**Kick-off: floor-mounted handling robot, 165 kg**

Machine shops and foundries among our customers still move heavy castings between machines by hoist. They need a six-axis robot arm that picks up such a load, turns it any way, and sets it down at the next station.

Needs:

- Payload 165 kg, gripper included. Its centre of mass lies up to 200 mm ahead of the tool flange and 200 mm off the flange's axis.
- Reach of at least 2,250 mm from the swing axis to the wrist centre.
- Stations stand all round the robot, one directly behind it. The arm must reach that one turning either way.
- The tool must tilt at least 100° either way from the forearm's line.
- Speed for the length of a move: at least 75°/s on the three main axes and 110°/s on the three wrist axes.
- Repeatability within ±0.5 mm.
- Mass no more than 1,500 kg. The base must stand on a 1,000 x 800 mm plinth, held by M20 anchors.
- If power fails, the load must stay up. If the control fails, each main axis must still be caught at the end of its travel.
- The robot must know its position after a power cut, and upkeep must not make it forget.
- Air with coolant mist and iron dust, 5 to 40 °C.

Given interfaces: the tool side is ISO 9409-1-160-6-M10. Our control cabinet stands apart, runs from three-phase 380 V, holds the six servo drives, and must unplug at the robot's base.

We plan 200 a year. We are machine-tool builders with a small assembly team and an overhead crane. No part may depend on a dedicated press or moulding die, and fitters should not have to work joints in by hand.

---

**What the load asks of each axis**

I start at the flange, which the standard puts on a 160 mm bolt circle. I set it 260 mm ahead of the wrist centre. The load then lies hypot(260 + 200, 200) = 502 mm from the wrist centre, which makes 165 x 9.81 x 0.502 = 812 N m on the bend axis, and the same on roll when the wrist is bent square. On the last axis it is 165 x 9.81 x 0.2 = 324 N m.

For reach I choose a shoulder 310 mm ahead of the swing axis and 850 mm up, a lower arm of 1,100 mm, and a forearm of 1,130 mm whose line runs 185 mm above the elbow. With the lower arm 75° forward and the forearm 15° below level, the wrist centre is at 310 + 1,100 sin 75° + 1,130 cos 15° + 185 sin 15° = 2,512 mm.

At the elbow the load's worst lever is hypot(1,130, 185) + 502 = 1,647 mm, or 2,670 N m. Forearm and wrist add an estimated 950, so the elbow holds about 3,620 N m.

**Keeping the forearm's moment off the shoulder**

The obvious arm has its elbow motor at the elbow. The shoulder then holds the whole arm's moment, about 4,880 + 3,620 = 8,500 N m at full reach. The reducer that I choose for the shoulder is rated at 4,900, so a balancing cylinder would have to carry the rest.

Instead I put the elbow motor on the turret, facing the shoulder motor on the same axis. It turns a 400 mm crank, and a link parallel to the lower arm works a 400 mm lever behind the elbow. In this parallelogram motor 3 sets the forearm's angle to the floor and takes its moment, while motor 2 carries the lower arm and, as if hung at the elbow, the weight beyond it. At 75° forward that is an estimated 4,880 N m, which leaves 20 N m. At the required 2,250 mm the lower arm leans only about 46°, and the figure falls to about 3,650.

The price is a limited fold. The link's lever arm is 400 sin of the angle between the arms, so I stop at 25° and 150°, where 169 and 200 mm remain. At motor 3's rated 3,724 N m the link carries 3,724 / 0.169 = 22 kN, and 55 kN at its 9,310 N m peak. The two motors also make the shoulder 2 x (325 + 408) = 1,466 mm wide. I accept that.

Both motors are 7.5 kW, 36 N m. Motor 2 gives 36 x 192.75 x 0.8 = 5,550 N m and motor 3 gives 36 x 185 x 0.8 = 5,330, so the reducers' ratings of 4,900 and 3,724 set the limits. At full lean the smaller reducer would not do at the shoulder. Twelve M16 screws on a 166 mm circle join each reducer to arm or crank. At the shoulder's 11,000 N m peak each needs 11,000 / 0.083 / 12 = 11 kN of friction. A thin 200 mm bearing between crank and lower arm supports the arm's second leg.

**Turning right round with twelve leads inside**

Leads outside the turret would wrap round it, so axis 1 gets a hollow reducer with a 101.6 mm bore cable tube. Its motor stands 180 mm off centre and drives through 26 and 118 teeth, 169 to 1 in all.

Across axis 1 each lead is held only in a clamp behind the base's sockets and in a clip on the turret, with about a metre loose between, in a slack loop. Half a turn makes about 180°/m, against the cable's rated 360. If friction confined the twist to the upright run of some 513 mm, it would be 351°/m. That margin is too thin for an estimated length: the leads must pass a twisting trial before release, or get a longer run.

A fixed end stop would cost the station behind. With a 36 mm pin at 290 mm radius and a 40 mm dog, it would act at 180° - asin(38 / 290) = 172.5°. So the pin slides 50 mm each way in a guide. At 180° the dog has pushed it 38 mm, and the last 12 mm are 2.4° of overrun. The pin is soft S355 and is meant to bend, then be replaced. The blow is an estimated 4 kJ. That is too much for it: fully yielded, the pin resists with 355 x 36³ / 6 = 2,760,000 N mm, or 2,760 N m, so it would fold through 4,000 / 2,760 = 1.45 rad, or 83°, and the dog could ride over it. Before release it must give way to a thicker one, with guide, dog and the dowels that hold them redrawn for the greater force. The model still has the 36 mm pin, and the guide, dog and dowels drawn for it. Five polyurethane buffers, 90 x 60 mm, catch the shoulder, the crank and the parallelogram's two ends.

**A light wrist**

Three 2 kW motors of 6.6 kg each at the wrist would add 3 x 6.6 x 9.81 x 1.13 = 220 N m to an elbow with about 100 to spare. They go behind the elbow, where they help to balance the forearm. Three concentric shafts run forward, and each gear pair has 90 teeth of module 2, so all three motors sit 90 mm from the forearm's line. The wheels are stepped, so any motor comes out alone with its pinion.

The outer tube drives the roll reducer. The middle one drives bend through a bevel pair. The inner one drives twist through two bevel pairs and a spur pair. Roll and bend are rated at 1,000 N m. Twist is held to 490 to spare its small bevels. The tilt housing's fork is open enough for 120° each way.

**Castings, pins and covers**

At 200 a year, sand castings suit the large hollow pieces: wooden patterns, sand cores, 3 mm of stock on machined faces, and draft. Turret, lower arm, crank, link, elbow housing and wrist are ductile iron, and the base is cast iron with 20 mm side walls. The thin walls can't feed the heavy bosses, so these need risers or chills.

The forearm is aluminium A356, 148 mm across with a 13 mm wall. Even the elbow's full peak gives only 9,310,000 / 171,000 = 54 MPa in the plain tube. Fatigue at its flanges and tapped pads isn't shown, and must be worked out for the chosen heat treatment before release.

Paired seats for bearings and reducers are bored in line, so nobody works a joint in by hand. The link's pins and the elbow shaft are turned from 42CrMo4 with ground journals. Spur gears are hobbed, hardened 16MnCr5. Flat covers are laser-cut, and the motor hood is bent from 1.52 mm sheet. I buy motors, reducers, bearings, bevels, seals and cables.

Tapered bearings at elbow and link are preloaded by shims and ground spacers. O-rings, gaskets and shaft seals close the gear rooms. The encoders are absolute, backed by two lithium cells. Each cell sits behind its own diode, so one can be changed while the other holds. They hang on a small lid of their own.

**Putting it together**

The axis 1 reducer goes under the turret, then the stop dog, the base and the cable tube. Crank and lower arm are lowered between the cheeks together, and both shoulder reducers slide in from outside. The link goes onto the crank's pin. Forearm and wrist are built on the bench and hung in the fork, and the chilled elbow shaft goes through. Then come the link's upper pin, the swing motor, the plugs and the covers.

**Check against the brief**

- Payload: twist is met, 324 of 490 N m; the rest isn't shown. Elbow 3,620 of 3,724 and shoulder 4,880 of 4,900 at full lean, the weak spot, rest on estimated weights; bend and roll, 812 of 1,000, leave out the wrist's own. Before release I must sum these from the model's masses and check the reducers' tilting loads; I also want the first arm weighed.
- Reach: met, 2,512 mm against 2,250.
- Station behind: met, ±180°.
- Tilt: met, ±120° against ±100°.
- Speed: met without load by the ratios and the motors' top speeds, 95, 89 and 89°/s on the main axes, 130, 130 and 200 on the wrist, against 75 and 110. The main motors give rated torque only to 2,000 rpm, so top speed is for single moves. The shoulder needs 2,410 rpm even for 75°/s, so speed with the full load isn't shown: it must be worked out from the motors' torque curve, then tested.
- Repeatability: to be tested.
- Mass: met by estimate, 1,300 of 1,500 kg.
- Plinth: met, about 890 x 700 of 1,000 x 800 mm over the sockets, on eight M20 anchors.
- Power failure: met. The shoulder brake holds 72 x 192.75 = 13,900 N m, the elbow's 13,300, and the weakest wrist brake 12 x 56 / 34 x 81 = 1,600, against 4,880, 3,620 and at most 812 plus the wrist's own weight.
- Control failure: not met on axis 1, where the blow folds the pin. Stops are fitted on all three main axes, but the other two aren't shown to hold. At its peak motor 2 alone puts 11,000 x 0.03 / 0.168 = 1,960 J into the forward buffer, which takes about 2,000 at half height. The blows must be worked out, that buffer enlarged, and their energy tested.
- Position memory: met for power cuts and cell changes; cell life to be tested. Not met when a motor's encoder is unplugged: that axis forgets, and must be reset at its gauge holes. The cure is encoders that need no battery.
- Mist, dust and 5 to 40 °C: to be tested.
- Tooling and fitting: met. No piece that I make needs a dedicated press or moulding die, and joints are set by machined seats, shims and ground spacers.
- Tool face: met in its bolt circle, threads, pilot and dowel hole; its 188 mm rim misses the standard's 200 and must be redrawn.
- 380 V supply: met. Two sockets on the base unplug the cabinet.

On the first arm I will also check that the link spacers' collars and the elbow shims don't rub the bearing cages.

design.py (build123d, millimetres) builds the pieces and their assembly, and ends with product, the parts list, where each made piece names the folder of its shop programs. Its other words: bodies: what moves as one, the first standing still; joins: how the copies of a body hold; joints: a tree, each at 0 in the pose drawn; stops: copies that meet at the end of a range; loops: pins that close a linkage; couples: gears, screws, belts and cables; followers: pushed along until they touch; cables: drawn only; order: each copy with the way it comes from, and how far; show: about six seconds of the product at work; stands: false if it is held, hung or bolted down; mounted: what a wall, door or bench holds; pushed: stays until it is moved on; yearly: how many are made in a year; spec: the ratings, loads, sizes and flows of such a product; drives: what moves each axis; tools: tool points with their payload. Part 1 of 5:

FILE: design.py
"""Six-axis handling robot for 165 kg, with the elbow driven through a crank and a rear link."""
from functools import cache
from math import acos, asin, atan2, cos, degrees, hypot, pi, radians, sin, tan
from typing import NamedTuple

from build123d import *


# ---------------------------------------------------------------- axes and pose
SHOULDER_X, SHOULDER_Z = 310, 850
ARM, LEVER = 1100, 400  # the parallelogram's long and short sides
RISE, FOREARM, HAND = 185, 1130, 260  # elbow to the forearm's line, on to the wrist centre, on to the flange
LEAN, PITCH = 37, 15
LEANS, OPENINGS, PITCH_UP = (-45, 75), (25, 150), 25  # the controller's limits: lower arm forward from upright, the angle between the two arms, forearm above level
STOCK, DRAFT, LEAD = 3, 1.5, 0.8  # machining stock on castings, their draft, lead-in of a seat
TIGHT, LIGHT, SLIP, PILOT_PLAY = 0.02, 0.01, 0.03, 0.16  # interference of a large and of a small press fit; play of a slip fit and of a large pilot
BONDED, SHRUNK, FLOAT = 0.02, 0.04, 0.3  # play round a ball bearing's outer ring, for retaining compound; interference of a shrink fit; end float between two outer rings
ZERO_D = 6  # gauge holes: two across each axis stand in line at its zero, where a setting gauge drops into both
BREAK, SPOT_D = 0.5, 24  # chamfer on the mouths of holes that stay open; the spot face under a grease plug's seal
MAIN_PIN_L, WRIST_PIN_L, PIN_LEAD = 30, 22, 2  # the locating pins fill their two blind holes, so that they can't wander
MAIN_PIN_HOLE, WRIST_PIN_HOLE = MAIN_PIN_L / 2 - PIN_LEAD, WRIST_PIN_L / 2 - PIN_LEAD
SQUEEZED = 0.85  # what is left of a flat gasket's thickness

# ---------------------------------------------------------------- base and axis 1
FOOT, FOOT_R, FOOT_H, RELIEF = 280, 70, 34, 6  # corner centres of the foot, their radius, its height, the gap between its pads
FOOT_BACK = 54  # the rear corners stand so much further out
BASE_R, BASE_H, BASE_SLOPE, BASE_WALL = 284, 240, 10, 20
NOSE_X, NOSE_Y = 345, 122
BOX_X, BOX_Y, BOX_H = -516, 180, 280  # connector box at the back
SEAT_R, SEAT_Z, DECK_Z = 220, 285, 250  # seat of the axis 1 reducer, and its underside
SWING_FLANGE_D, SWING_FLANGE_Z, TURRET_Z = 500, 347, 377
SWING_BODY_D, SWING_SPIGOT_D, SWING_TOP, SWING_PILOT_D = 380, 440, 400, 220  # pilot and spigot
TUBE_D, TUBE_BORE = 110, 101.6  # cable tube
SWING_M, SWING_TEETH = 2.5, (26, 118)
SWING_MOTOR_ANGLE, SWING_MOTOR_Z, SWING_GEAR_Z = 135, 490, 410
STOP_X, STOP_TRAVEL, STOP_PIN_D, STOP_HEAD, STOP_ROOT = -290, 50, 36, (62, 18), 2
GUIDE_W, GUIDE_L, GUIDE_H, GUIDE_SUNK, GUIDE_ROOM = 104, 190, 30, 24, 10  # the pin's guide and its depth in the box's top
PANEL_Z, PANEL_W, PANEL_H, PANEL_T, GASKET_T = 142, 220, 236, 4.76, 2  # connector plate

# ---------------------------------------------------------------- turret and axes 2 and 3; "w" is the distance from the middle plane
DOME_R, DOME_Z, FLOOR_Z, LIP_Z = 264, 410, 462, 667
CHEEK_R, CHEEK_IN, CHEEK_OUT = 185, 140, 240
CHEEK_BACK, CHEEK_WALL = -30, 20  # the far cheek ends here, in front of the axis 1 motor, with a wall so thick
OUTPUT_W, REDUCER_SEAT_W, OUTPUT_PILOT_D = 135, 212, 120
REDUCER_D, REDUCER_FLANGE_D = {"near": 246, "far": 284}, {"near": 294, "far": 325}  # RV-380N size for axis 3; RV-500N size for axis 2
PLATE_W, MOTOR_W = 262, 325
CABLE_HOLE = (89, 470, 52)  # x, z, diameter
BUFFER_D, BUFFER_H, OVERRUN = 90, 60, 2  # squeezed to half its height a buffer takes about 2 kJ; those on the turret are met so many degrees past a limit
LUG_ANGLE, LUG_R, LUG_Y = 190, 168, 82  # the stop lug on the lower arm's far leg: its face, from the arm's line, and that face's middle
BACK_PAD = Vector(260, 112, 64)  # where the lower arm's back meets its buffer

# ---------------------------------------------------------------- lower arm, crank, link
ARM_W, ARM_WALL, ARM_RING_R, EAR_R, EAR_IN, EAR_OUT = 155, 12, 172, 101, 109, 158
LEG_NEAR, LEG_FAR, LEG_OUT = -90, 85, 131
NAME_PLATE = [(398, -68), (672, -56), (722, 29), (490, 29)]
BUTTON = (245, -47)  # the round black cap on the lower arm's side
HUB_BEARING = (200, 250, 24)  # 61840
CRANK_NEAR, CRANK_FAR, CRANK_R, EYE_R = -85, -35, 109, 55
LINK_W, LINK_BOW, LINK_DEPTH = 30, 58, 88
EYE_FLATS = [(6, 54), (ARM - 20, 86)]  # the flats that meet the lower arm's buffers: along the link, and in front of its pins
LINK_BEARING, PIN_D = (40, 68, 19), 50  # 32008 X
ELBOW_BEARING, ELBOW_BEARING_W, LUG_W, ELBOW_SEAL_D = (70, 110, 25), 150, 104, 85  # 32014 X
ELBOW_CAP_D, ELBOW_CAP_T = 172, 10
ELBOW_SEAT_D, ELBOW_LAND, SHAFT_CAP_D = 74, 60, 52  # the elbow shaft's seat in the housing, its length on each side, the caps in its bore
LINK_SHIM, ELBOW_SHIM = 6, 1  # a spacer ground to length and a shim pack, which set the tapered bearings' preload

# ---------------------------------------------------------------- elbow housing and forearm; x runs along the forearm from the elbow
CASE_BACK, CASE_WALL, CASE_FRONT, CASE_R, CASE_ROOM_R = -45, 21, 90, 135, 122
FORK_IN, FORK_OUT = 34, 70
WRIST_M, WRIST_MOTOR_R = 2, 90
WRIST_TEETH = {"roll": (24, 66), "bend": (29, 61), "twist": (34, 56)}  # pinion, wheel; stepped, so that each pinion passes the wheels behind its own
MOTOR_ANGLES = {"roll": 90, "bend": 210, "twist": 330}  # round the forearm from +y
WHEEL_X, WHEEL_W, WHEEL_HUB = {"twist": -20, "bend": 8, "roll": 36}, 14, 12
PINION_BEARING, PINION_FRONT, ROOM_FRONT = (12, 32, 10), 56, 62  # a 6201 in each pinion's front end runs on a pin in the gear room's front wall
HOOD_L, HOOD_T, HOOD_TOP, HOOD_SIDE = 235, 1.52, 146, 124
HOOD_LUG, HOOD_LUG_ANGLES = 22, (30, 150)  # two lugs carry the hood's front edge
FORE_D, FORE_WALL, FORE_PILOT_D, FORE_BACK, FORE_FRONT = 148, 13, 150, 62, 868
OUTER_BEARING, MIDDLE_BEARING, INNER_BEARING = (60, 85, 13), (40, 52, 7), (15, 28, 7)  # 61912, 61808, 6902
STEADY_BEARING = (20, 27, 4)  # 61704 at the inner shaft's front end
SPLINE_M, BEND_SPLINE, TWIST_SPLINE, SPLINE_PLAY, RUN_OUT = 1, 37, 17, 0.06, 12  # involute splines: module, teeth, backlash, the neck for the hob

# ---------------------------------------------------------------- wrist; x runs from the wrist centre
ROLL_X, ROLL_FLANGE_D, ROLL_SPIGOT_D, ROLL_PILOT_D = -190, 224, 170, 110
BODY_FLANGE_R, BODY_FLANGE_X, NECK_R, BODY_NEAR, BODY_FAR = 95, -172, 50, -56, 52
CARTRIDGE_D, CARTRIDGE_FLANGE, CARTRIDGE_SEAT, STUB_BEARING = 82, 10, 16, (35, 62, 14)  # its flange stays 1 clear of the reducer's pilot; 6007
TILT_R, TILT_IN, TILT_NEAR, TILT_FAR, BARREL_R, BARREL_X = 123, 58, -104, 105, 93, 190
BEND_D, BEND_FLANGE_D, BEND_SEAT_Y, BEND_BACK_Y, BEND_PILOT_D = 186, 221, -88, -114, 90
BEND_CAP_D, BEND_CAP_Y, BEND_FLANGE_Y = 176, -135, -99
INPUT_BEARING, BEND_FAR, TWIST_NEAR, TWIST_FAR, CAP_W = (20, 42, 12), 94, 163, 215, 7  # 6004; where they begin on the two reducers' inputs; the sealing caps behind them
TRUNNION_BEARING, CROSS_BEARING, SLEEVE_D, GEAR_FLOOR = (55, 90, 18), (15, 32, 9), 56, 80  # 6011, 6002
CROSS_TEETH, CROSS_X = 54, 108  # the spur pair in the far cheek
BEVEL_M, SMALL_BEVEL, LARGE_BEVEL = 2.5, (20, 19, 44), (30, 45, 72)  # teeth; front face and the shoulder behind it, from the apex
BEVEL_SHIM = 0.5  # a pack behind each bevel sets its mounting distance
TWIST_D, TWIST_OUT_X, TWIST_PILOT_D = 144, 232, 50
FLANGE_D = 188

RATIO = {"swing": 37.34, "shoulder": 192.75, "elbow": 185, "roll": 81, "bend": 102.17, "twist": 81}  # of the six reducers
PITCHES = {3: 0.5, 4: 0.7, 5: 0.8, 6: 1, 8: 1.25, 10: 1.5, 12: 1.75, 16: 2, 20: 2.5}
CLEARANCE = {3: 3.4, 4: 4.5, 5: 5.5, 6: 6.6, 8: 9, 10: 11, 12: 13.5, 16: 17.5}
KEYS = {15: (5, 5, 3), 22: (6, 6, 3.5), 35: (10, 8, 5), 40: (8, 7, 4), 60: (8, 7, 4)}  # DIN 6885: width, height, depth in the shaft; the two tubes take a smaller key than solid shafts would
GROOVES = {2: 2.65, 3: 4.15}  # width for an O-ring's cord
X, Y, Z = Vector(1, 0, 0), Vector(0, 1, 0), Vector(0, 0, 1)


# ================================================================ sketches and features
class Holes(NamedTuple):
    """Like holes: their mouths, the way in, diameter and depth. kind: drill, ream or tap; sink: a counterbore's diameter and depth; broken: the mouths are chamfered."""
    at: list
    way: Vector
    d: float
    depth: float
    kind: str = "drill"
    through: bool = False
    sink: tuple = None
    broken: bool = False

    @property
    def core(self):
        return {"tap": round(self.d - PITCHES.get(self.d, 0) + 0.01, 1), "ream": self.d - (0.2 if self.d < 13 else 0.5)}.get(self.kind, self.d)

    @property
    def drilled(self):
        """Depth of the drill's full diameter."""
        return self.depth if self.through else self.depth + {"tap": 2.5 * PITCHES.get(self.d, 0), "ream": 1.5}.get(self.kind, 0)

    def back(self, length, sink=None):
        """The clearance holes for these tapped holes, in a piece of that thickness which lies on them."""
        return Holes([p - self.way * length for p in self.at], self.way, CLEARANCE[self.d], length, through=True, sink=sink)


class Seat(NamedTuple):
    """A machined face and its bores: steps of (diameter, depth) from a point, narrowing along the way in."""
    at: Vector
    way: Vector
    steps: list


class Ring(NamedTuple):
    """An O-ring, squeezed by 15 to 25 per cent: round a spigot with its middle at z, or in a face at z that looks along face (1 or -1)."""
    bore: float
    cord: float
    z: float
    face: int = 0

    @property
    def groove(self):
        """Inner and outer radius, from and to."""
        r, w = self.bore / 2, GROOVES[self.cord]
        return (r, r + w, self.z - self.face * 0.8 * self.cord, self.z + self.face) if self.face else (r, r + self.cord, self.z - w / 2, self.z + w / 2)


O_RINGS = {  # each z is that of the piece with the groove
    "Tube": Ring(105, 3, SEAT_Z + 15), "Swing": Ring(435, 3, TURRET_Z + 13), "Plate": Ring(241, 3, CHEEK_OUT + 6), "Shoulder": Ring(279, 3, CHEEK_OUT + 6),
    "Output": Ring(190, 2, OUTPUT_W, -1), "Main motor": Ring(111, 2, 3.5),
    "Wrist motor": Ring(92, 2, 2.8), "Forearm": Ring(147, 2, CASE_FRONT - 7), "Cartridge": Ring(79, 2, ROLL_X + 25), "Trunnion": Ring(53, 2, BODY_FAR - 4),
    "Bend output": Ring(94, 2, -BODY_NEAR, -1), "Bend case": Ring(183, 2, 3 - BEND_FLANGE_Y), "Twist": Ring(141, 2, BARREL_X - 8),
}


def frame(at, way, across=None):
    """A plane at a point, with its z along way."""
    way = Vector(way)
    return Plane(origin=Vector(at), z_dir=way, x_dir=across or (X if abs(way.X) < 0.9 else Y))


def side(y):
    """For outlines in x and z; extrusions run toward -y."""
    return Plane.XZ.offset(-y)


def polar(r, angle):
    return r * cos(radians(angle)), r * sin(radians(angle))


def spaced(count, start=0):
    return [start + 360 * k / count for k in range(count)]


def grouped(count, step, start=0):
    """Three groups, one for each post of a cycloidal reducer's carrier."""
    return [a + step * (k - (count - 1) / 2) for a in spaced(3, start) for k in range(count)]


def circle(plane, d, angles):
    return [plane.from_local_coords(polar(d / 2, a)) for a in angles]


def belt(circles, inset=0):
    """The face inside a taut belt that runs anticlockwise round circles (x, y, r); a negative r is a hollow."""
    discs = [(Vector(x, y), r - inset if r else 0) for x, y, r in circles]
    turns = [atan2((b - a).Y, (b - a).X) - acos((ra - rb) / (b - a).length) for (a, ra), (b, rb) in zip(discs, discs[1:] + discs[:1])]
    on = lambda k, t: discs[k][0] + Vector(cos(t), sin(t)) * discs[k][1]
    edges = []
    for k, (_, r) in enumerate(discs):
        sweep = (turns[k] - turns[k - 1]) % (2 * pi) - (2 * pi if r < 0 else 0)
        if r:
            edges.append(Edge.make_three_point_arc(on(k, turns[k - 1]), on(k, turns[k - 1] + sweep / 2), on(k, turns[k])))
        edges.append(Edge.make_line(on(k, turns[k]), on((k + 1) % len(discs), turns[k])))
    return Face(Wire(edges))


def corners(points, radius=0):
    """The circles that round an anticlockwise polygon's corners (x, y) or (x, y, radius)."""
    out = []
    for a, b, c in zip(points[-1:] + points[:-1], points, points[1:] + points[:1]):
        p, r = Vector(*b[:2]), b[2] if len(b) > 2 else radius
        u, v = (Vector(*a[:2]) - p).normalized(), (Vector(*c[:2]) - p).normalized()
        centre = p + (u + v).normalized() * (r / sin(radians(u.get_angle(v)) / 2))
        out.append((centre.X, centre.Y, r if v.cross(u).Z > 0 else -r))
    return out


def outline(points, radius=0):
    return belt(corners(points, radius))


def oblong(x0, y0, x1, y1, radius=0):
    return outline([(x0, y0), (x1, y0), (x1, y1), (x0, y1)], radius)


def disc(x, y, r):
    return Face(Wire.make_circle(r, Plane((x, y, 0))))


def prism(face, plane, length, taper=0, mode=Mode.ADD, both=False):
    if both and not taper:
        plane, length, both = plane.offset(-length), 2 * length, False
    return extrude(plane * face, abs(length), dir=plane.z_dir * (1 if length > 0 else -1), taper=taper, both=both, mode=mode)


def drafted(circles, plane, half, angle, mode=Mode.ADD):
    """A belt's outline drawn both ways from the parting plane."""
    inset = half * tan(radians(angle))
    return loft([plane.offset(k * half) * belt(circles, inset * abs(k)) for k in (-1, 0, 1)], ruled=True, mode=mode)


def spun(profile, plane=Plane.XY, mode=Mode.ADD):
    """Revolves corners (radius, height) or (radius, height, fillet) about the plane's z."""
    profile = [p for p, q in zip(profile, profile[1:] + profile[:1]) if hypot(p[0] - q[0], p[1] - q[1]) > 1e-6]
    area = sum(a[0] * b[1] - a[1] * b[0] for a, b in zip(profile, profile[1:] + profile[:1]))
    section = Plane(plane.origin, plane.x_dir, -plane.y_dir) * outline(profile if area > 0 else profile[::-1])
    return revolve(section, Axis(plane.origin, plane.z_dir), mode=mode)


def stepped(steps, z=0, lead=0.5, inside=False):
    """Corners (radius, z) along cylinders (diameter, end), with each outer corner broken by lead."""
    points, way = [], -1 if inside else 1
    for k, (d, end) in enumerate(steps):
        r = d / 2
        before, after = (k == 0 or way * (d - steps[k - 1][0]) > 2.5 * lead), (k == len(steps) - 1 or way * (d - steps[k + 1][0]) > 2.5 * lead)
        points += [(r - way * lead, z), (r, z + lead)] if before and lead else [(r, z)]
        points += [(r, end - lead), (r - way * lead, end)] if after and lead else [(r, end)]
        z = end
    return points


class Round(NamedTuple):
    """A turned shape along z from start: cylinders (diameter, end) outside and inside; a bore of 0 is solid."""
    outside: list
    inside: list = None
    start: float = 0
    lead: float = 0.5

    @property
    def end(self):
        return self.outside[-1][1]

    def profiles(self):
        bore = [(max(r, 0) if r > self.lead else 0, z) for r, z in stepped(self.inside or [(0, self.end)], self.start, self.lead, True)]
        return stepped(self.outside, self.start, self.lead), [p for k, p in enumerate(bore) if p[0] or k in (0, len(bore) - 1) or bore[k - 1][0] or bore[k + 1][0]]


def turned(shape, plane=Plane.XY):
    outer, inner = shape.profiles()
    spun(outer + inner[::-1], plane)


def groove(ring):
    r0, r1, z0, z1 = ring.groove
    spun([(r0, z0), (r1, z0), (r1, z1), (r0, z1)], mode=Mode.SUBTRACT)


def drill(*groups, over=STOCK + 3):
    """Threads are drawn plain, at the major diameter; blind holes end in the drill's point."""
    tools = []
    for h in groups:
        r, core, end = h.d / 2, h.core / 2, h.drilled
        edge, mouth = BREAK * h.broken, h.sink[0] / 2 if h.sink else r
        profile = [(0, -over), (mouth + edge + over, -over), (mouth, edge)] if edge else [(0, -over), (mouth, -over)]
        if h.sink:
            profile += [(mouth, h.sink[1]), (r + edge, h.sink[1])] + [(r, h.sink[1] + edge)] * h.broken
        if h.through:
            profile += [(r, end + 0.5), (0, end + 0.5)]
        else:
            point = end + core / tan(radians(59))
            profile += ([(r, h.depth), (core, h.depth), (core, end)] if r - core > 0.2 else [(r, point - r / tan(radians(59)))]) + [(0, point)]
        tool = Solid.revolve(Plane.XZ * outline(profile[::-1]), 360, Axis.Z)
        tools += [tool.moved(frame(p, h.way).location) for p in h.at]
    add(tools, mode=Mode.SUBTRACT)


def machine(*seats):
    """Faces and bores, each bore with its lead-in."""
    for s in seats:
        profile, top = [(0, -STOCK - 1)], -STOCK - 1
        for k, (d, depth) in enumerate(s.steps):
            profile += [(d / 2 + LEAD, top), (d / 2, top + LEAD)] if k else [(d / 2, top)]
            profile.append((d / 2, depth))
            top = depth
        spun(profile + [(0, top)], frame(s.at, s.way), Mode.SUBTRACT)


def break_rim(at, way, d):
    """Chamfers the rim of a round machined face; way runs into the metal."""
    spun([(d / 2 - LEAD - 0.5, -0.5), (d / 2 + 1, -0.5), (d / 2 + 1, LEAD + 1)], frame(at, way), Mode.SUBTRACT)


def break_belt(circles, plane):
    """Chamfers the rim of a machined pad with a belt's outline; the plane's z runs into the metal."""
    with BuildPart(mode=Mode.PRIVATE) as waste:
        prism(belt(circles, -0.5), plane.offset(-0.5), LEAD + 1.5)
        loft([plane.offset(z) * belt(circles, LEAD - z) for z in (-0.5, LEAD + 1)], ruled=True, mode=Mode.SUBTRACT)
    add(waste.part, mode=Mode.SUBTRACT)


def spot_face(*groups):
    """Takes the stock off the bosses round these holes."""
    for h in groups:
        for p in h.at:
            prism(disc(0, 0, SPOT_D / 2), frame(p, h.way), -STOCK - 1, mode=Mode.SUBTRACT)


def cored(seat, first=1, mode=Mode.SUBTRACT):
    """A seat's bores as the core leaves them, from step first on."""
    profile, top = [(0, -STOCK - 8)], -STOCK - 8
    for k, (d, depth) in enumerate(seat.steps[first:], first):
        floor = depth - STOCK if k < len(seat.steps) - 1 else depth + 1
        profile += [(d / 2 - STOCK, top), (d / 2 - STOCK, floor)]
        top = floor
    spun(profile + [(0, top)], frame(seat.at, seat.way), mode)


def threads(*groups):
    return [{"male": False, "d": h.d, "pitch": PITCHES[h.d], "from": p, "to": p + h.way * h.depth} for h in groups if h.kind == "tap" for p in h.at]


def moved(holes, plane):
    """Holes of one piece in the coordinates of another that stands on plane."""
    return holes._replace(at=[plane.to_local_coords(p) for p in holes.at], way=plane.to_local_coords(plane.origin + holes.way))


def taps(plane, d, angles, size, depth, way=1, kind="tap", through=False):
    return Holes(circle(plane, d, angles), plane.z_dir * way, size, depth, kind, through)


def radial(plane, d, angles, size, depth, kind="tap", through=False):
    """Holes from a rim toward the plane's z."""
    return [Holes([p], (plane.origin - p).normalized(), size, depth, kind, through) for p in circle(plane, d, angles)]


def zero(at, way, depth=8):
    return Holes([Vector(at)], way, ZERO_D, depth, "ream", broken=True)


def level(z):
    return Plane.XY.offset(z)


def station(x, z=0):
    """Across the forearm or wrist, with angles from +y toward +z."""
    return Plane((x, 0, z), Y, X)


# ================================================================ base
BASE_CIRCLE, BASE_BOLTS, BASE_DOWEL = 310, grouped(4, 22, 60), [0]
FEET = {a: -FOOT_BACK * (90 < a < 270) for a in spaced(4, 45)}  # each corner's angle, and its shift along x
ANCHORS = [Vector(i * a - FOOT_BACK * (i < 0), j * b, FOOT_H) for i in (1, -1) for j in (1, -1) for a, b in ((305, 235), (235, 305))]
PANEL = Plane((BOX_X + (PANEL_Z - RELIEF) * tan(radians(BASE_SLOPE)), 0, PANEL_Z), -Y, (-cos(radians(BASE_SLOPE)), 0, sin(radians(BASE_SLOPE))))
PANEL_SCREWS = [(i * (PANEL_W / 2 - 10), j * (PANEL_H / 2 - 10)) for i in (1, -1) for j in (1, 0, -1)]
BOX_ROOF, GUIDE_Z, GUIDE_ROOF = BOX_H - 26, BOX_H - GUIDE_SUNK, BASE_H - 12
FLANK_Y, FLANK_DRAFT = 291, 4  # the pads on both flanks
SWING_ZERO = polar(280, 205)
BASE_SEATS = {
    "top": Seat(Vector(0, 0, SEAT_Z), -Z, [(2 * SEAT_R + 10, 0), (SWING_PILOT_D, 8), (TUBE_D + 2, SEAT_Z - DECK_Z + 4)]),
    "deck": Seat(Vector(0, 0, DECK_Z), Z, [(BASE_CIRCLE + 44, 0)]),
}
BASE_HOLES = {
    "anchors": Holes(ANCHORS, -Z, 22, FOOT_H, through=True, sink=(44, 3), broken=True),
    "jacks": Holes([Vector(i * 140, j * 286, FOOT_H) for i in (1, -1) for j in (1, -1)], -Z, 10, FOOT_H, "tap", True, broken=True),  # levelling screws
    "reducer": taps(level(SEAT_Z), BASE_CIRCLE, BASE_BOLTS, CLEARANCE[16], SEAT_Z - DECK_Z, -1, "drill", True),
    "dowel": taps(level(SEAT_Z), BASE_CIRCLE, BASE_DOWEL, 12, MAIN_PIN_HOLE, -1, "ream"),
    "tube": taps(level(DECK_Z), 132, spaced(4, 45), 6, 12),
    "guide": Holes([Vector(STOP_X + i * 39, j * 78, GUIDE_Z) for i in (1, -1) for j in (1, -1)], -Z, 12, GUIDE_Z - GUIDE_ROOF, "tap", True),
    "earth": Holes([Vector(-400, -70, BOX_ROOF)], Z, 6, 12, "tap"),
    "panel": Holes([PANEL.from_local_coords(p) for p in PANEL_SCREWS], -PANEL.z_dir, 6, 11, "tap"),
    "guide dowels": Holes([Vector(STOP_X + i * 40, 0, GUIDE_Z) for i in (1, -1)], -Z, 12, MAIN_PIN_HOLE, "ream"),  # for a round dowel and a diamond pin
    "locating": Holes([Vector(FOOT, j * FOOT, FOOT_H) for j in (1, -1)], -Z, 20, FOOT_H, "ream", True, broken=True),  # for two pins in the foundation
    "zero": zero((*SWING_ZERO, GUIDE_Z - 2), -Z, 12),
    # The robot is lifted by two fork pockets, each on four M20 screws in a flank's pad
    **{f"{name} fork": Holes([Vector(x, j * (FLANK_Y - (z - RELIEF - 2) * tan(radians(FLANK_DRAFT))), z) for x in (-70, 70) for z in (62, 112)], Vector(0, -j, -tan(radians(FLANK_DRAFT))).normalized(), 20, 28, "tap", broken=True)
       for name, j in (("near", -1), ("far", 1))},
}
BASE_SKIRT = [(0, 0, BASE_R), (NOSE_X - 60, 60 - NOSE_Y, 60), (NOSE_X - 60, NOSE_Y - 60, 60)]
BASE_BOX = corners([(BOX_X, -BOX_Y), (-130, -BOX_Y), (-130, BOX_Y), (BOX_X, BOX_Y)], 62)


@cache
def base_pattern():
    with BuildPart() as part:
        foot = [c for a in FEET for c in ((*on_foot(FOOT * 2 ** 0.5, a), FOOT_R), (polar(1010, a + 45)[0] + (FEET[a] + FEET[(a + 90) % 360]) / 2, polar(1010, a + 45)[1], -700))]
        prism(belt(foot), level(RELIEF), FOOT_H - RELIEF, 8)
        prism(belt(BASE_SKIRT), level(RELIEF), BASE_H - RELIEF, BASE_SLOPE)
        fillet(part.faces().sort_by(Axis.Z)[-1].edges(), 14)
        prism(belt(BASE_BOX), level(RELIEF), BOX_H - 2 - RELIEF, BASE_SLOPE)
        prism(oblong(STOP_X - GUIDE_W / 2 - 14, -BOX_Y, 0, BOX_Y), level(GUIDE_Z - 2), GUIDE_H + 2, -5, Mode.SUBTRACT)
        spun([(0, BASE_H - 20), (SEAT_R + 2, BASE_H - 20), (SEAT_R, SEAT_Z + STOCK), (0, SEAT_Z + STOCK)])
        prism(oblong(STOP_X - GUIDE_W / 2 - 3, -GUIDE_L / 2 - 3, STOP_X + GUIDE_W / 2 + 3, GUIDE_L / 2 + 3, 10), level(GUIDE_Z - 4), STOCK + 4, 3)
        for j in (1, -1):
            with BuildPart(mode=Mode.PRIVATE) as flank:
                prism(oblong(-112, j * (FLANK_Y - 56) - 56, 112, j * (FLANK_Y - 56) + 56, 36), level(RELIEF + 2), 145, FLANK_DRAFT)
                fillet(flank.faces().sort_by(Axis.Z)[-1].edges(), 20)
            add(flank.part)
            loft([level(z).rotated((0, 0, j * 140)) * oblong(232, -t, reach, t, 4) for z, reach, t in ((FOOT_H - 2, 475, 13), (180, 248, 8))])  # ribs to the rear feet
        for a in FEET:
            prism(belt(base_pad(a)), level(RELIEF), -RELIEF - STOCK, 10)
    return part.part


@cache
def base_core():
    with BuildPart() as part:
        prism(belt(BASE_SKIRT, BASE_WALL), level(RELIEF), BASE_H - 18 - RELIEF, BASE_SLOPE)
        prism(belt(BASE_BOX, BASE_WALL), level(RELIEF), GUIDE_ROOF - RELIEF, BASE_SLOPE)
        prism(belt(corners([(BOX_X, -BOX_Y), (-315, -BOX_Y), (-315, BOX_Y), (BOX_X, BOX_Y)], 68), BASE_WALL + 1), level(RELIEF), BOX_ROOF - RELIEF, BASE_SLOPE)
        spun([(0, 200), (196, 200), (186, DECK_Z - STOCK), (TUBE_D / 2 - 2, DECK_Z - STOCK), (TUBE_D / 2 - 5, SEAT_Z + 45), (0, SEAT_Z + 45)])
        prism(base_window(), PANEL.offset(1), -30)
    return part.part


def on_foot(r, corner, aside=0):
    x, y = polar(r, corner + aside)
    return x + FEET[corner], y


def base_pad(corner):
    return [(*on_foot(FOOT * 2 ** 0.5, corner), FOOT_R - 4), (*on_foot(338, corner, 10), 26), (*on_foot(338, corner, -10), 26)]


def base_window():
    return oblong(22 - PANEL_W / 2, 22 - PANEL_H / 2, PANEL_W / 2 - 22, PANEL_H / 2 - 22, 12)


def base_casting():
    with BuildPart() as part:
        add(base_pattern())
        add(base_core(), mode=Mode.SUBTRACT)
    return part.part


def make_base():
    with BuildPart() as part:
        add(base_casting())
        prism(oblong(-400, -400, 400, 400), level(0), -STOCK - 1, mode=Mode.SUBTRACT)
        prism(oblong(STOP_X - GUIDE_W / 2 - 8, -GUIDE_L, STOP_X + GUIDE_W / 2 + 8, GUIDE_L), level(GUIDE_Z), STOCK + 1, mode=Mode.SUBTRACT)
        machine(*BASE_SEATS.values())
        break_rim(Z * SEAT_Z, -Z, 2 * SEAT_R)
        drill(*BASE_HOLES.values(), over=1)
    return part.part


# ================================================================ turret
SHOULDER = Vector(SHOULDER_X, 0, SHOULDER_Z)
SWING_MOTOR = Vector(*polar(SWING_M * sum(SWING_TEETH) / 2, SWING_MOTOR_ANGLE), SWING_MOTOR_Z)
SWING_CIRCLE, SWING_BOLTS = 470, spaced(20, 9)
PLATE_BOLTS = {"near": (272, spaced(20, 9)), "far": (304, spaced(24, 7.5))}  # circle, angles
FLOOR_UNDER, TURRET_FACE_D = FLOOR_Z - 19, 2 * DOME_R - 4  # the floor's underside; the face that lies on the reducer
HARNESS_Y = 8  # the wrist's cables pass the shoulder between the crank and the stop lug
TURRET_CLIP, SWING_CLIP = Vector(150, HARNESS_Y + 30, 580), Vector(-130, -26, 560)
CHEEK_CLIPS, CHEEK_CLIP_TURN = [Vector(65, j * 95, SWING_CLIP.Z) for j in (1, -1)], 65  # for the leads of motors 2 and 3, and the angle at which these leave them


def struck(turn, at, way):
    """The seat of the buffer that a face of arm or crank meets, when that is turned so far about the shoulder; z runs into the turret."""
    return Plane(Location(SHOULDER) * Rot(0, -turn, 0) * frame(at, way).location).offset(BUFFER_H)


def beside(seat, along, under=0):
    """x and z of a point by a buffer's seat."""
    p = BUFFER_SEATS[seat].from_local_coords((along, 0, under))
    return p.X, p.Z


BUFFER_SEATS = {  # lower arm back and forward, forearm up
    "back": struck(90 - LEANS[0] + OVERRUN, BACK_PAD, Z),
    "forward": struck(90 - LEANS[1] - OVERRUN + LUG_ANGLE, (LUG_R, LUG_Y, 0), -Z),
    "crank": struck(PITCH_UP + OVERRUN - degrees(asin((CRANK_R - EYE_R) / LEVER)), (-250, -72, -CRANK_R), -Z),
}
CHEEK = [(-40, 422, 22), (315, 470, 70), (SHOULDER_X, SHOULDER_Z, CHEEK_R), (-500, 935, -600), (-2, 500, 60)]
POCKETS = [
    [(48, 515), (100, 515), (172, 590), (194, 690), (150, 728), (108, 720)],
    [(204, 596), (290, 598), (340, 680), (222, 682)],
    [(178, 428), (270, 428), (284, 572), (188, 570), (124, 502)],
    [(295, 428), (335, 428), (362, 470), (416, 704), (378, 686), (311, 581)],
    [(24, 424), (150, 424), (100, 494), (26, 494)],
]
TURRET_SEATS = {
    "swing": Seat(Vector(0, 0, TURRET_Z), Z, [(2 * DOME_R + 6, 0), (SWING_SPIGOT_D, 26)]),
    "seal": Seat(Vector(0, 0, FLOOR_Z - 16), Z, [(137, 0), (130, 12), (TUBE_D + 4, 27)]),
    "motor": Seat(SWING_MOTOR, -Z, [(130, 0), (114.3, 8), (78, SWING_MOTOR_Z - SWING_TOP)]),  # on past the pinion's teeth
    **{name: Seat(SHOULDER + Y * j * CHEEK_OUT, -Y * j, [(REDUCER_FLANGE_D[name] + 2, CHEEK_OUT - REDUCER_SEAT_W), (REDUCER_D[name], CHEEK_OUT - CHEEK_IN + 1)]) for name, j in (("near", -1), ("far", 1))},
}
TURRET_HOLES = {
    "swing": taps(level(TURRET_Z), SWING_CIRCLE, SWING_BOLTS, 12, 24),
    "motor": taps(Plane(SWING_MOTOR), 200, spaced(4, 45), 12, 24, -1),
    **{name: taps(frame(SHOULDER + Y * j * REDUCER_SEAT_W, -Y * j), *PLATE_BOLTS[name], 12, 24) for name, j in (("near", -1), ("far", 1))},
    **{f"{name} buffer": Holes([seat.origin], seat.z_dir, 12, 24, "tap") for name, seat in BUFFER_SEATS.items()},
    "swing zero": Holes([Vector(*SWING_ZERO, TURRET_Z + 6)], Z, ZERO_D, 20, "ream", True),
    "shoulder zero": zero(SHOULDER + Vector(CHEEK_R + 1, CHEEK_IN + 15, 0), -X),
    "clip": Holes([TURRET_CLIP], -Z, 6, 14, "tap"),
    "lead clips": Holes([SWING_CLIP, *CHEEK_CLIPS], -Z, 6, 14, "tap"),
    "grease": Holes([Vector(x, y, FLOOR_Z + 6) for x, y in ((0, -115), (-100, -85))], -Z, 10, 26, "tap", True),  # inlet and vent
    "drains": Holes([Vector(x, j * y, 424) for x, y in ((278, 105), (310, 35)) for j in (1, -1)], -Z, CLEARANCE[6], 30, through=True),  # they hold it on the mill, and drain the trough between the cheeks
    **{f"{name} tooling": Holes([Vector(x, j * (CHEEK_OUT - 13), z) for x, z in ((140, 640), (350, 560), (262, 640), (248, 500))], -Y * j, 10, CHEEK_OUT - CHEEK_IN - 78, "tap", True, broken=True) for name, j in (("near", -1), ("far", 1))},  # they hold it on the mill, and take hose clamps; they are no lifting points
}


@cache
def turret_casting():
    with BuildPart() as part:
        drafted([(x, z, r + 4) for x, z, r in CHEEK], side(0), CHEEK_OUT, 1.1)
        fillet([e for f in part.faces().filter_by(Plane.XZ) for e in f.edges()], 16)
        prism(outline([(-200, 424), (354, 424, 50), (424, LIP_Z - 26, 6), (404, LIP_Z - 22, 6), (410, LIP_Z, 6), (600, LIP_Z), (600, 1100), (-200, 1100)]), side(0), CHEEK_IN, mode=Mode.SUBTRACT, both=True)
        prism(oblong(0, -300, 600, 300), level(SHOULDER_Z + CHEEK_R - 3), 20, mode=Mode.SUBTRACT)  # it stands on these flats while its underside is milled
        for j, back, knee in ((1, CHEEK_BACK + CHEEK_WALL, 547), (-1, -26, 520)):
            with BuildSketch(side(j * CHEEK_IN)) as hollow:  # each cheek is hollow toward the inside, but for a rib under its ring
                add(outline([(back, 440), (346, 440), (436, 780), (110, 780), (62, 668), (back, knee)], 20))
                add([disc(SHOULDER_X, SHOULDER_Z, CHEEK_R - 6), oblong(205, 400, 227, 720)], mode=Mode.SUBTRACT)
            extrude(hollow.sketch, 65, dir=Y * j, mode=Mode.SUBTRACT)
            for pocket in POCKETS:
                prism(outline(pocket, 9), side(j * CHEEK_OUT), j * 13, 12, Mode.SUBTRACT)
        r = BUFFER_D / 2  # a horn behind the far cheek and a shelf on the near one carry the buffers
        horn = [beside("forward", -r), beside("forward", -r, 12), beside("back", -r - 6), (*beside("back", r + 3), 3), (*beside("back", r + 3, 24), 10)]
        prism(outline(horn + [beside("forward", r + 8)]), side(LUG_Y - r), LUG_Y - r - CHEEK_IN)
        prism(outline(horn + [(92, 730), (160, 740)]), side(CHEEK_IN), -40)
        prism(outline([beside("crank", r + 4), beside("crank", -r - 4), beside("crank", -r - 4, 22), beside("crank", r + 4, 22)], 4), side(BUFFER_SEATS["crank"].origin.Y + r), 183)
        prism(outline([beside("crank", 30, 10), beside("crank", -30, 10), (150, FLOOR_Z - 14), (232, DOME_Z + 4)]), side(BUFFER_SEATS["crank"].origin.Y), 12, both=True)
        lane = disc(SHOULDER_X, SHOULDER_Z, LUG_R + r + 7) & oblong(SHOULDER_X, 600, 500, 700)  # the stop lug passes behind the lip
        prism(lane.faces()[0], side(CHEEK_IN), CHEEK_IN - LUG_Y + r + 7, mode=Mode.SUBTRACT)
        prism(outline([(424, LIP_Z - 68), (474, LIP_Z, 3), (436, LIP_Z)]), side(0), 9, both=True)  # a gusset under the lip
        prism(belt([(*SWING_ZERO, 11), (0.88 * SWING_ZERO[0], 0.88 * SWING_ZERO[1], 16)]), level(TURRET_Z + 6), 20)  # the lug for axis 1's gauge
        prism(outline([(-120, SWING_MOTOR_Z - 20), (CHEEK_BACK, SWING_MOTOR_Z - 20), (CHEEK_BACK, 700), (-120, 700)]), side(CHEEK_OUT + 1), 110, mode=Mode.SUBTRACT)  # room for the axis 1 motor
        spun([(0, TURRET_Z - STOCK), (TURRET_FACE_D / 2, TURRET_Z - STOCK), (DOME_R, DOME_Z, 8), (236, DOME_Z + 14, 20), (180, FLOOR_Z, 30), (0, FLOOR_Z)])
        with BuildPart(mode=Mode.PRIVATE) as gusset:  # the near cheek runs out along the rim
            spun([(232, DOME_Z - 6), (DOME_R - 6, DOME_Z - 6), (234, 570), (212, 570)])
            prism(outline([(-245, DOME_Z - 8), (-20, DOME_Z - 8), (-20, 566), (-45, 548), (-215, 432)]), side(-60), 220, mode=Mode.INTERSECT)
        add(gusset.part)
        pad = oblong(SWING_MOTOR.X - 93, SWING_MOTOR.Y - 93, SWING_MOTOR.X + 93, SWING_MOTOR.Y + 93, 24)
        prism(pad, level(SWING_MOTOR_Z + STOCK), -40)
        spun([(0, 395), (62, 395), (84, 460), (0, 460)], Plane((SWING_MOTOR.X, SWING_MOTOR.Y, 0)))
        spun([(0, FLOOR_Z - 5), (77, FLOOR_Z - 5), (75, FLOOR_Z + 6 + STOCK), (0, FLOOR_Z + 6 + STOCK)])
        for top, r in ((TURRET_CLIP, 13), (SWING_CLIP, 13), *((p, 13) for p in CHEEK_CLIPS + TURRET_HOLES["grease"].at)):
            spun([(0, FLOOR_Z - 5 - top.Z), (r + (top.Z - FLOOR_Z) / 20 + 1, FLOOR_Z - 5 - top.Z), (r, 0), (0, 0)], Plane(top))
        spun([(0, TURRET_Z - 9), (SWING_SPIGOT_D / 2 - STOCK, TURRET_Z - 9), (SWING_SPIGOT_D / 2 - STOCK, SWING_TOP), (204, SWING_TOP), (204, SWING_TOP + 12, 6), (160, FLOOR_UNDER, 10), (0, FLOOR_UNDER)], mode=Mode.SUBTRACT)
        spun([(0, SWING_TOP), (36, SWING_TOP), (36, SWING_MOTOR_Z + 5), (0, SWING_MOTOR_Z + 5)], Plane((SWING_MOTOR.X, SWING_MOTOR.Y, 0)), Mode.SUBTRACT)
        cored(TURRET_SEATS["seal"], 2)
        prism(disc(0, 0, 69), level(FLOOR_Z + 6 + STOCK), 30, mode=Mode.SUBTRACT)
        for name in ("near", "far"):
            cored(TURRET_SEATS[name], 0)
        prism(disc(*CABLE_HOLE[:2], CABLE_HOLE[2] / 2), side(-200), 60, mode=Mode.SUBTRACT)
        prism(disc(*CABLE_HOLE[:2], CABLE_HOLE[2] / 2), side(260), 60, mode=Mode.SUBTRACT)
    return part.part


def make_turret():
    with BuildPart() as part:
        add(turret_casting())
        prism(oblong(-96, -96, 96, 96, 10), Plane(SWING_MOTOR), STOCK + 1, mode=Mode.SUBTRACT)
        machine(*TURRET_SEATS.values())
        break_rim(Z * TURRET_Z, Z, TURRET_FACE_D)
        drill(*TURRET_HOLES.values(), over=1)
    return part.part


# ================================================================ lower arm: x from shoulder to elbow, z toward its back
OUTPUT_CIRCLE, OUTPUT_BOLTS, OUTPUT_DOWEL = 166, grouped(4, 22), [60]
ARM_OUTLINE = [(0, 0, ARM_RING_R), (640, 1324, 1500), (ARM, 0, EAR_R), (780, 1264, -1200), (215, 144, -80)]
ARM_STEP = [(0, 0, 196), (40, -215, 70)]  # clears the turret's cheeks
ARM_CLIP = Vector(560, ARM_W - ARM_WALL - 8, -14)
TOOLING = (292, 16)
# Two buffers on its back meet the link's eyes one degree past the limits of the angle between the arms; the lower one stands clear of the crank
ARM_BUFFERS = [Vector(x + polar(LEVER, a)[0], y, polar(LEVER, a)[1] - flat - BUFFER_H) for (x, flat), y, a in zip(EYE_FLATS, (14, 0), (OPENINGS[0] - 1, OPENINGS[1] + 1))]
EAR_FACE_D = 177  # the ears' machined faces
MOUTH = 385  # the back wall begins here
PLATE_SCREWS = [(448, -55), (664, -45), (700, 17), (498, 17)]
ARM_SEATS = {
    "near": Seat(-Y * OUTPUT_W, Y, [(296, 0), (HUB_BEARING[1] + BONDED, HUB_BEARING[2] + 0.5), (236, OUTPUT_W + LEG_NEAR + 1)]),
    "far": Seat(Y * OUTPUT_W, -Y, [(236, 0), (OUTPUT_PILOT_D, 9)]),
    **{name: Seat(Vector(ARM, j * EAR_OUT, 0), -Y * j, [(186, 0), (ELBOW_BEARING[1] - TIGHT, EAR_OUT - EAR_IN + 1)]) for name, j in (("near ear", -1), ("far ear", 1))},
}
ARM_HOLES = {
    "output": taps(side(OUTPUT_W), OUTPUT_CIRCLE, OUTPUT_BOLTS, 16, 28),
    "dowel": taps(side(OUTPUT_W), OUTPUT_CIRCLE, OUTPUT_DOWEL, 12, MAIN_PIN_HOLE, kind="ream"),
    **{name: taps(frame((ARM, j * EAR_OUT, 0), -Y * j), 146, spaced(6, 30), 8, 16) for name, j in (("near ear", -1), ("far ear", 1))},
    "plate": Holes([Vector(x, -ARM_W, z) for x, z in PLATE_SCREWS], Y, 5, ARM_WALL, "tap", True),
    "clip": Holes([ARM_CLIP], Y, 6, 12, "tap"),
    **{f"{name} boss": Holes([Vector(x, j * (ARM_W + 5), z) for x, z in (BUTTON, TOOLING)], -Y * j, 10, ARM_WALL + 5, "tap", True, broken=True) for name, j in (("near", -1), ("far", 1))},
    **{f"{name} tooling": Holes([Vector(890, j * ARM_W, -70)], -Y * j, 10, ARM_WALL, "tap", True, broken=True) for name, j in (("near", -1), ("far", 1))},  # they hold it on the mill, and take hose clamps
    **{f"buffer {k}": Holes([p], -Z, 12, 24, "tap") for k, p in enumerate(ARM_BUFFERS, 1)},
    **{f"{name} zero": zero((0, y, -ARM_RING_R - 3), Z) for name, y in (("shoulder", LEG_OUT - 20), ("elbow", 20 - LEG_OUT))},
}


@cache
def arm_pattern():
    with BuildPart() as part:
        prism(belt(ARM_OUTLINE), side(0), ARM_W, DRAFT, both=True)
        fillet([e for f in part.faces().filter_by(Plane.XZ) for e in f.edges()], 14)
        for j in (1, -1):
            face = side(j * (ARM_W - 1))
            prism(belt([(150, -124, 28), (450, -136, 19), (690, -141, 9)]), face, -j * 6, 25)  # a rib along the front edge
            prism(belt([(*BUTTON, 38), (*TOOLING, 17)]), face, -j * 6, 10)
            prism(disc(ARM, 0, 89), side(j * (ARM_W - 8)), -j * (EAR_OUT + STOCK - ARM_W + 8), 3)
            prism(belt(ARM_STEP), side(j * LEG_OUT), -j * 40, -3, Mode.SUBTRACT)
            prism(disc(0, 0, 112 if j > 0 else 144), side(j * (LEG_OUT - 1)), -j * (OUTPUT_W + STOCK - LEG_OUT + 1), 5)
    return part.part


@cache
def arm_core():
    """The hollow from the mouth between the legs to the fork."""
    with BuildPart() as part:
        prism(belt(ARM_OUTLINE, ARM_WALL + 2), side(0), ARM_W - ARM_WALL, both=True)
        prism(oblong(0, -300, ARM - 165, 300), side(0), 200, mode=Mode.INTERSECT, both=True)
        prism(belt(ARM_STEP, -14), side(0), 200, mode=Mode.SUBTRACT, both=True)
        prism(disc(ARM_CLIP.X, ARM_CLIP.Z, 16), side(ARM_CLIP.Y), -20, mode=Mode.SUBTRACT)
        prism(oblong(-260, LEG_NEAR, 185, LEG_FAR, 70), level(-220), 300)
        prism(oblong(-260, LEG_NEAR, MOUTH, LEG_FAR, 16), level(-150), 380)
        prism(outline([(950, -220), (1290, -220), (1290, 140), (830, 140), (830, 0), (950, -100)]), side(0), EAR_IN, both=True)
        prism(outline([(462, -42), (652, -34), (678, 6), (505, 6)], 12), side(-130), 26)  # the hand hole under the name plate
        cored(ARM_SEATS["near"], mode=Mode.ADD)
        for name in ("near ear", "far ear"):
            cored(ARM_SEATS[name], mode=Mode.ADD)
        prism(disc(0, 0, 56), side(LEG_FAR - 1), -26, 10)
    return part.part

@cache
def arm_casting():
    with BuildPart() as part:
        add(arm_pattern())
        add(arm_core(), mode=Mode.SUBTRACT)
        r, hub, lug = BUFFER_D / 2, 113, Plane(Y * LEG_OUT, (polar(1, LUG_ANGLE)[0], 0, polar(1, LUG_ANGLE)[1]), -Y)
        # Behind the stop lug the far leg is cut back to its hub, to pass the turret's buffer
        prism(outline([(BACK_PAD.X, BACK_PAD.Z), (BACK_PAD.X, 250), (-250, 250), polar(250, LUG_ANGLE), (0, 0), (0, BACK_PAD.Z)]) - disc(0, 0, hub), side(0), -ARM_W, mode=Mode.SUBTRACT)
        prism(outline([(hub - 8, 0), (LUG_R + r, 0), (LUG_R + r - 3, 34, 12), (140, 88), (hub - 8, 44)]), lug, LEG_OUT - LEG_FAR)
        prism(outline([(hub - 8, 0), (LUG_R + r, 0), (LUG_R + r - 3, 30, 12), (hub - 8, 44, 12)]), lug.offset(LEG_OUT - LEG_FAR), LEG_FAR - LUG_Y + r)
        prism(oblong(BACK_PAD.X - r - 12, BACK_PAD.Y - r + 4, BACK_PAD.X + r, ARM_W - 5, 8), level(BACK_PAD.Z), -22)
        for name in ("shoulder zero", "elbow zero"):
            prism(disc(0, 0, 11), frame(ARM_HOLES[name].at[0], Z), 12, -10)
        lower, upper = ARM_BUFFERS  # each is sunk onto a pad over a rib from wall to wall
        for x in (MOUTH, upper.X - 7):
            prism(outline([(-ARM_W + 6, 20), (-50, -5, 60), (50, -5, 60), (ARM_W - 6, 20), (ARM_W - 6, 54), (-ARM_W + 6, 54)]), Plane.YZ.offset(x), 14)
        prism(oblong(lower.X - r, lower.Y - r, lower.X + r + 20, lower.Y + r, 30), level(lower.Z + 6), -26)
        prism(disc(upper.X, upper.Y, r + 20), level(upper.Z + 10), -24)
        for p in ARM_BUFFERS:
            prism(disc(p.X, p.Y, r + 8), level(p.Z), BUFFER_H, mode=Mode.SUBTRACT)
            prism(disc(p.X, p.Y, 16), level(p.Z - 10), -28)
    return part.part


def make_lower_arm():
    with BuildPart() as part:
        add(arm_casting())
        machine(*ARM_SEATS.values())
        for name in ("near ear", "far ear"):
            break_rim(ARM_SEATS[name].at, ARM_SEATS[name].way, EAR_FACE_D)
        drill(*ARM_HOLES.values(), over=1)
    return part.part


# ================================================================ crank: its pin lies at -x
CRANK_WEB = (CRANK_NEAR + CRANK_FAR) / 2
PIN_FLANGE_D, PIN_CIRCLE = 88, 70
CRANK_EYE_D = 100  # the machined face of its eye
CRANK_SEATS = {
    "hub": Seat(-Y * OUTPUT_W, Y, [(214, 0), (OUTPUT_PILOT_D, 9)]),
    "eye": Seat(Vector(-LEVER, CRANK_NEAR, 0), Y, [(2 * EYE_R + 8, 0), (PIN_D, CRANK_FAR - CRANK_NEAR - 3)]),
}
CRANK_HOLES = {
    "output": taps(side(-OUTPUT_W), OUTPUT_CIRCLE, OUTPUT_BOLTS, 16, 28, -1),
    "dowel": taps(side(-OUTPUT_W), OUTPUT_CIRCLE, [-a for a in OUTPUT_DOWEL], 12, MAIN_PIN_HOLE, -1, "ream"),
    "tooling": Holes([Vector(x, CRANK_WEB - 15, z) for x, z in ((-315, 0), (-150, 40), (-150, -40))], Y, CLEARANCE[6], 30, through=True),  # they hold it on the mill
    "pin": taps(frame((-LEVER, CRANK_NEAR, 0), Y), PIN_CIRCLE, spaced(4, 45), 8, 16),
    "zero": zero((CRANK_R, CRANK_WEB - 12, 0), -X),
}


@cache
def crank_casting():
    with BuildPart() as part:
        web = side(CRANK_WEB)
        prism(belt([(0, 0, CRANK_R), (-LEVER, 0, EYE_R)]), web, CRANK_FAR - CRANK_WEB - 3, 3, both=True)
        spun([(0, 0), (CRANK_R, 0), (107, OUTPUT_W - HUB_BEARING[2] + STOCK + CRANK_WEB), (104, OUTPUT_W - HUB_BEARING[2] + STOCK + CRANK_WEB), (103, OUTPUT_W + STOCK + CRANK_WEB), (0, OUTPUT_W + STOCK + CRANK_WEB)], web)
        prism(disc(-LEVER, 0, EYE_R - 4), side(CRANK_WEB - 10), CRANK_WEB - 10 - CRANK_NEAR + STOCK, 3)
        prism(disc(-LEVER, 0, EYE_R - 4), side(CRANK_WEB + 10), CRANK_WEB + 10 - CRANK_FAR, 3)
        prism(disc(-LEVER, 0, PIN_D / 2 + 5), side(CRANK_FAR), 4, 20, Mode.SUBTRACT)
        for j in (1, -1):
            prism(outline([(-342, -38), (-122, -68), (-122, 68), (-342, 38)], 22), side(CRANK_WEB + j * 23), j * 8, 15, Mode.SUBTRACT)
        spun([(0, -30), (80, -30), (60, 30, 10), (54, 50, 6), (0, 50)], web, Mode.SUBTRACT)
    return part.part


def make_crank():
    with BuildPart() as part:
        add(crank_casting())
        machine(*CRANK_SEATS.values())
        break_rim(CRANK_SEATS["eye"].at, Y, CRANK_EYE_D)
        r = HUB_BEARING[0] / 2
        spun([(r - LEAD, 0), (r, LEAD), (r, HUB_BEARING[2]), (120, HUB_BEARING[2]), (120, -5), (r - LEAD, -5)], frame(-Y * OUTPUT_W, Y), Mode.SUBTRACT)
        drill(*CRANK_HOLES.values(), over=1)
    return part.part


# ================================================================ rear link: x from its lower to its upper pin, z toward its back
LINK_SEATS = [Seat(Vector(x, j * LINK_W, 0), -Y * j, [(2 * EYE_R + 4, 0), (LINK_BEARING[1] - TIGHT, LINK_W - 3), (60, LINK_W + 1)]) for x in (0, ARM) for j in (-1, 1)]
LINK_HOLES = Holes([Vector(x, -7, LINK_BOW - 1) for x in (200, ARM / 2 - 50, ARM - 200)], Y, CLEARANCE[6], 14, through=True)  # they hold it on the mill
LINK_NIPPLES = [Holes([Vector(x - i * (EYE_R - 3), 0, 0)], X * i, 6, 8, "tap") for x, i in ((0, 1), (ARM, -1))]
LINK_WAYS = [h._replace(d=3, depth=EYE_R - 32, kind="drill", through=True) for h in LINK_NIPPLES]  # lead the grease between the bearings


@cache
def link_casting():
    half = LINK_DEPTH / 2
    with BuildPart() as part:
        shape = [(0, 0, half), (230, LINK_BOW - half - 300, -300), (ARM - 230, LINK_BOW - half - 300, -300), (ARM, 0, half), (ARM - 230, LINK_BOW + half - 388, 388), (230, LINK_BOW + half - 388, 388)]
        drafted(shape, side(0), LINK_W - 4, 4)
        fillet([e for f in part.faces().filter_by(Plane.XZ) for e in f.edges()], 7)
        for x, (middle, flat) in zip((0, ARM), EYE_FLATS):
            prism(disc(x, 0, EYE_R - 3), side(0), LINK_W + STOCK, 4, both=True)
            prism(oblong(middle - 40, -flat, middle + 40, 6, 14), side(0), LINK_W - 2, 2, both=True)
        for j in (1, -1):
            for x0, x1 in ((190, ARM / 2 - 40), (ARM / 2 + 40, ARM - 190)):
                prism(belt([(x0, LINK_BOW - 1, half - 17), (x1, LINK_BOW - 1, half - 17)]), side(j * (LINK_W - 3)), j * 20, 20, Mode.SUBTRACT)
            for x in (0, ARM):
                prism(disc(x, 0, 28), side(j * (LINK_W + STOCK)), j * (LINK_W + STOCK), 6, Mode.SUBTRACT)
    return part.part


def make_link():
    with BuildPart() as part:
        add(link_casting())
        machine(*LINK_SEATS)
        drill(LINK_HOLES, *LINK_NIPPLES, over=1)
        drill(*LINK_WAYS, over=1)
    return part.part


# ================================================================ elbow housing: origin on the elbow, x along the forearm
FORE_CIRCLE, FORE_BOLTS, FORE_DOWEL = 232, spaced(12, 15), [90]
MOTOR_PLANES = {name: Plane(station(CASE_BACK, RISE).from_local_coords(polar(WRIST_MOTOR_R, a)), (0, *polar(1, a)), X) for name, a in MOTOR_ANGLES.items()}
HOOD_POSTS = circle(station(CASE_BACK, RISE), 160, spaced(3, 30))
HOOD_SCREWS = radial(station(CASE_BACK - HOOD_LUG / 2, RISE), 2 * (HOOD_SIDE - HOOD_T), HOOD_LUG_ANGLES, 6, 12, through=True)
ELBOW_CLIP = Vector(-30, 0, -75)
PINION_ROOM = {"bend": [(70, 72)], "twist": [(80, 45)]}  # bored round the two larger pinions, so that no teeth run near a cast wall
CASE_FACE_D = 265  # the gear case's machined front
LEVER_WEB = (-272, -244)  # between the link's fork and the cables' window
HOUSING_SEATS = {
    "front": Seat(Vector(CASE_FRONT, 0, RISE), -X, [(2 * CASE_R + 4, 0), (FORE_PILOT_D, 29)]),
    **{name: Seat(p.origin, X, [(100, 0), (95, CASE_WALL + 1)] + PINION_ROOM.get(name, [])) for name, p in MOTOR_PLANES.items()},
    **{name: Seat(Y * j * LUG_W, -Y * j, [(108, 0), (ELBOW_SEAT_D, ELBOW_LAND + 1)]) for name, j in (("near", -1), ("far", 1))},
    **{name: Seat(Vector(-LEVER, j * FORK_OUT, 0), -Y * j, [(PIN_D, FORK_OUT - FORK_IN + 1)]) for name, j in (("near fork", -1), ("far fork", 1))},
}
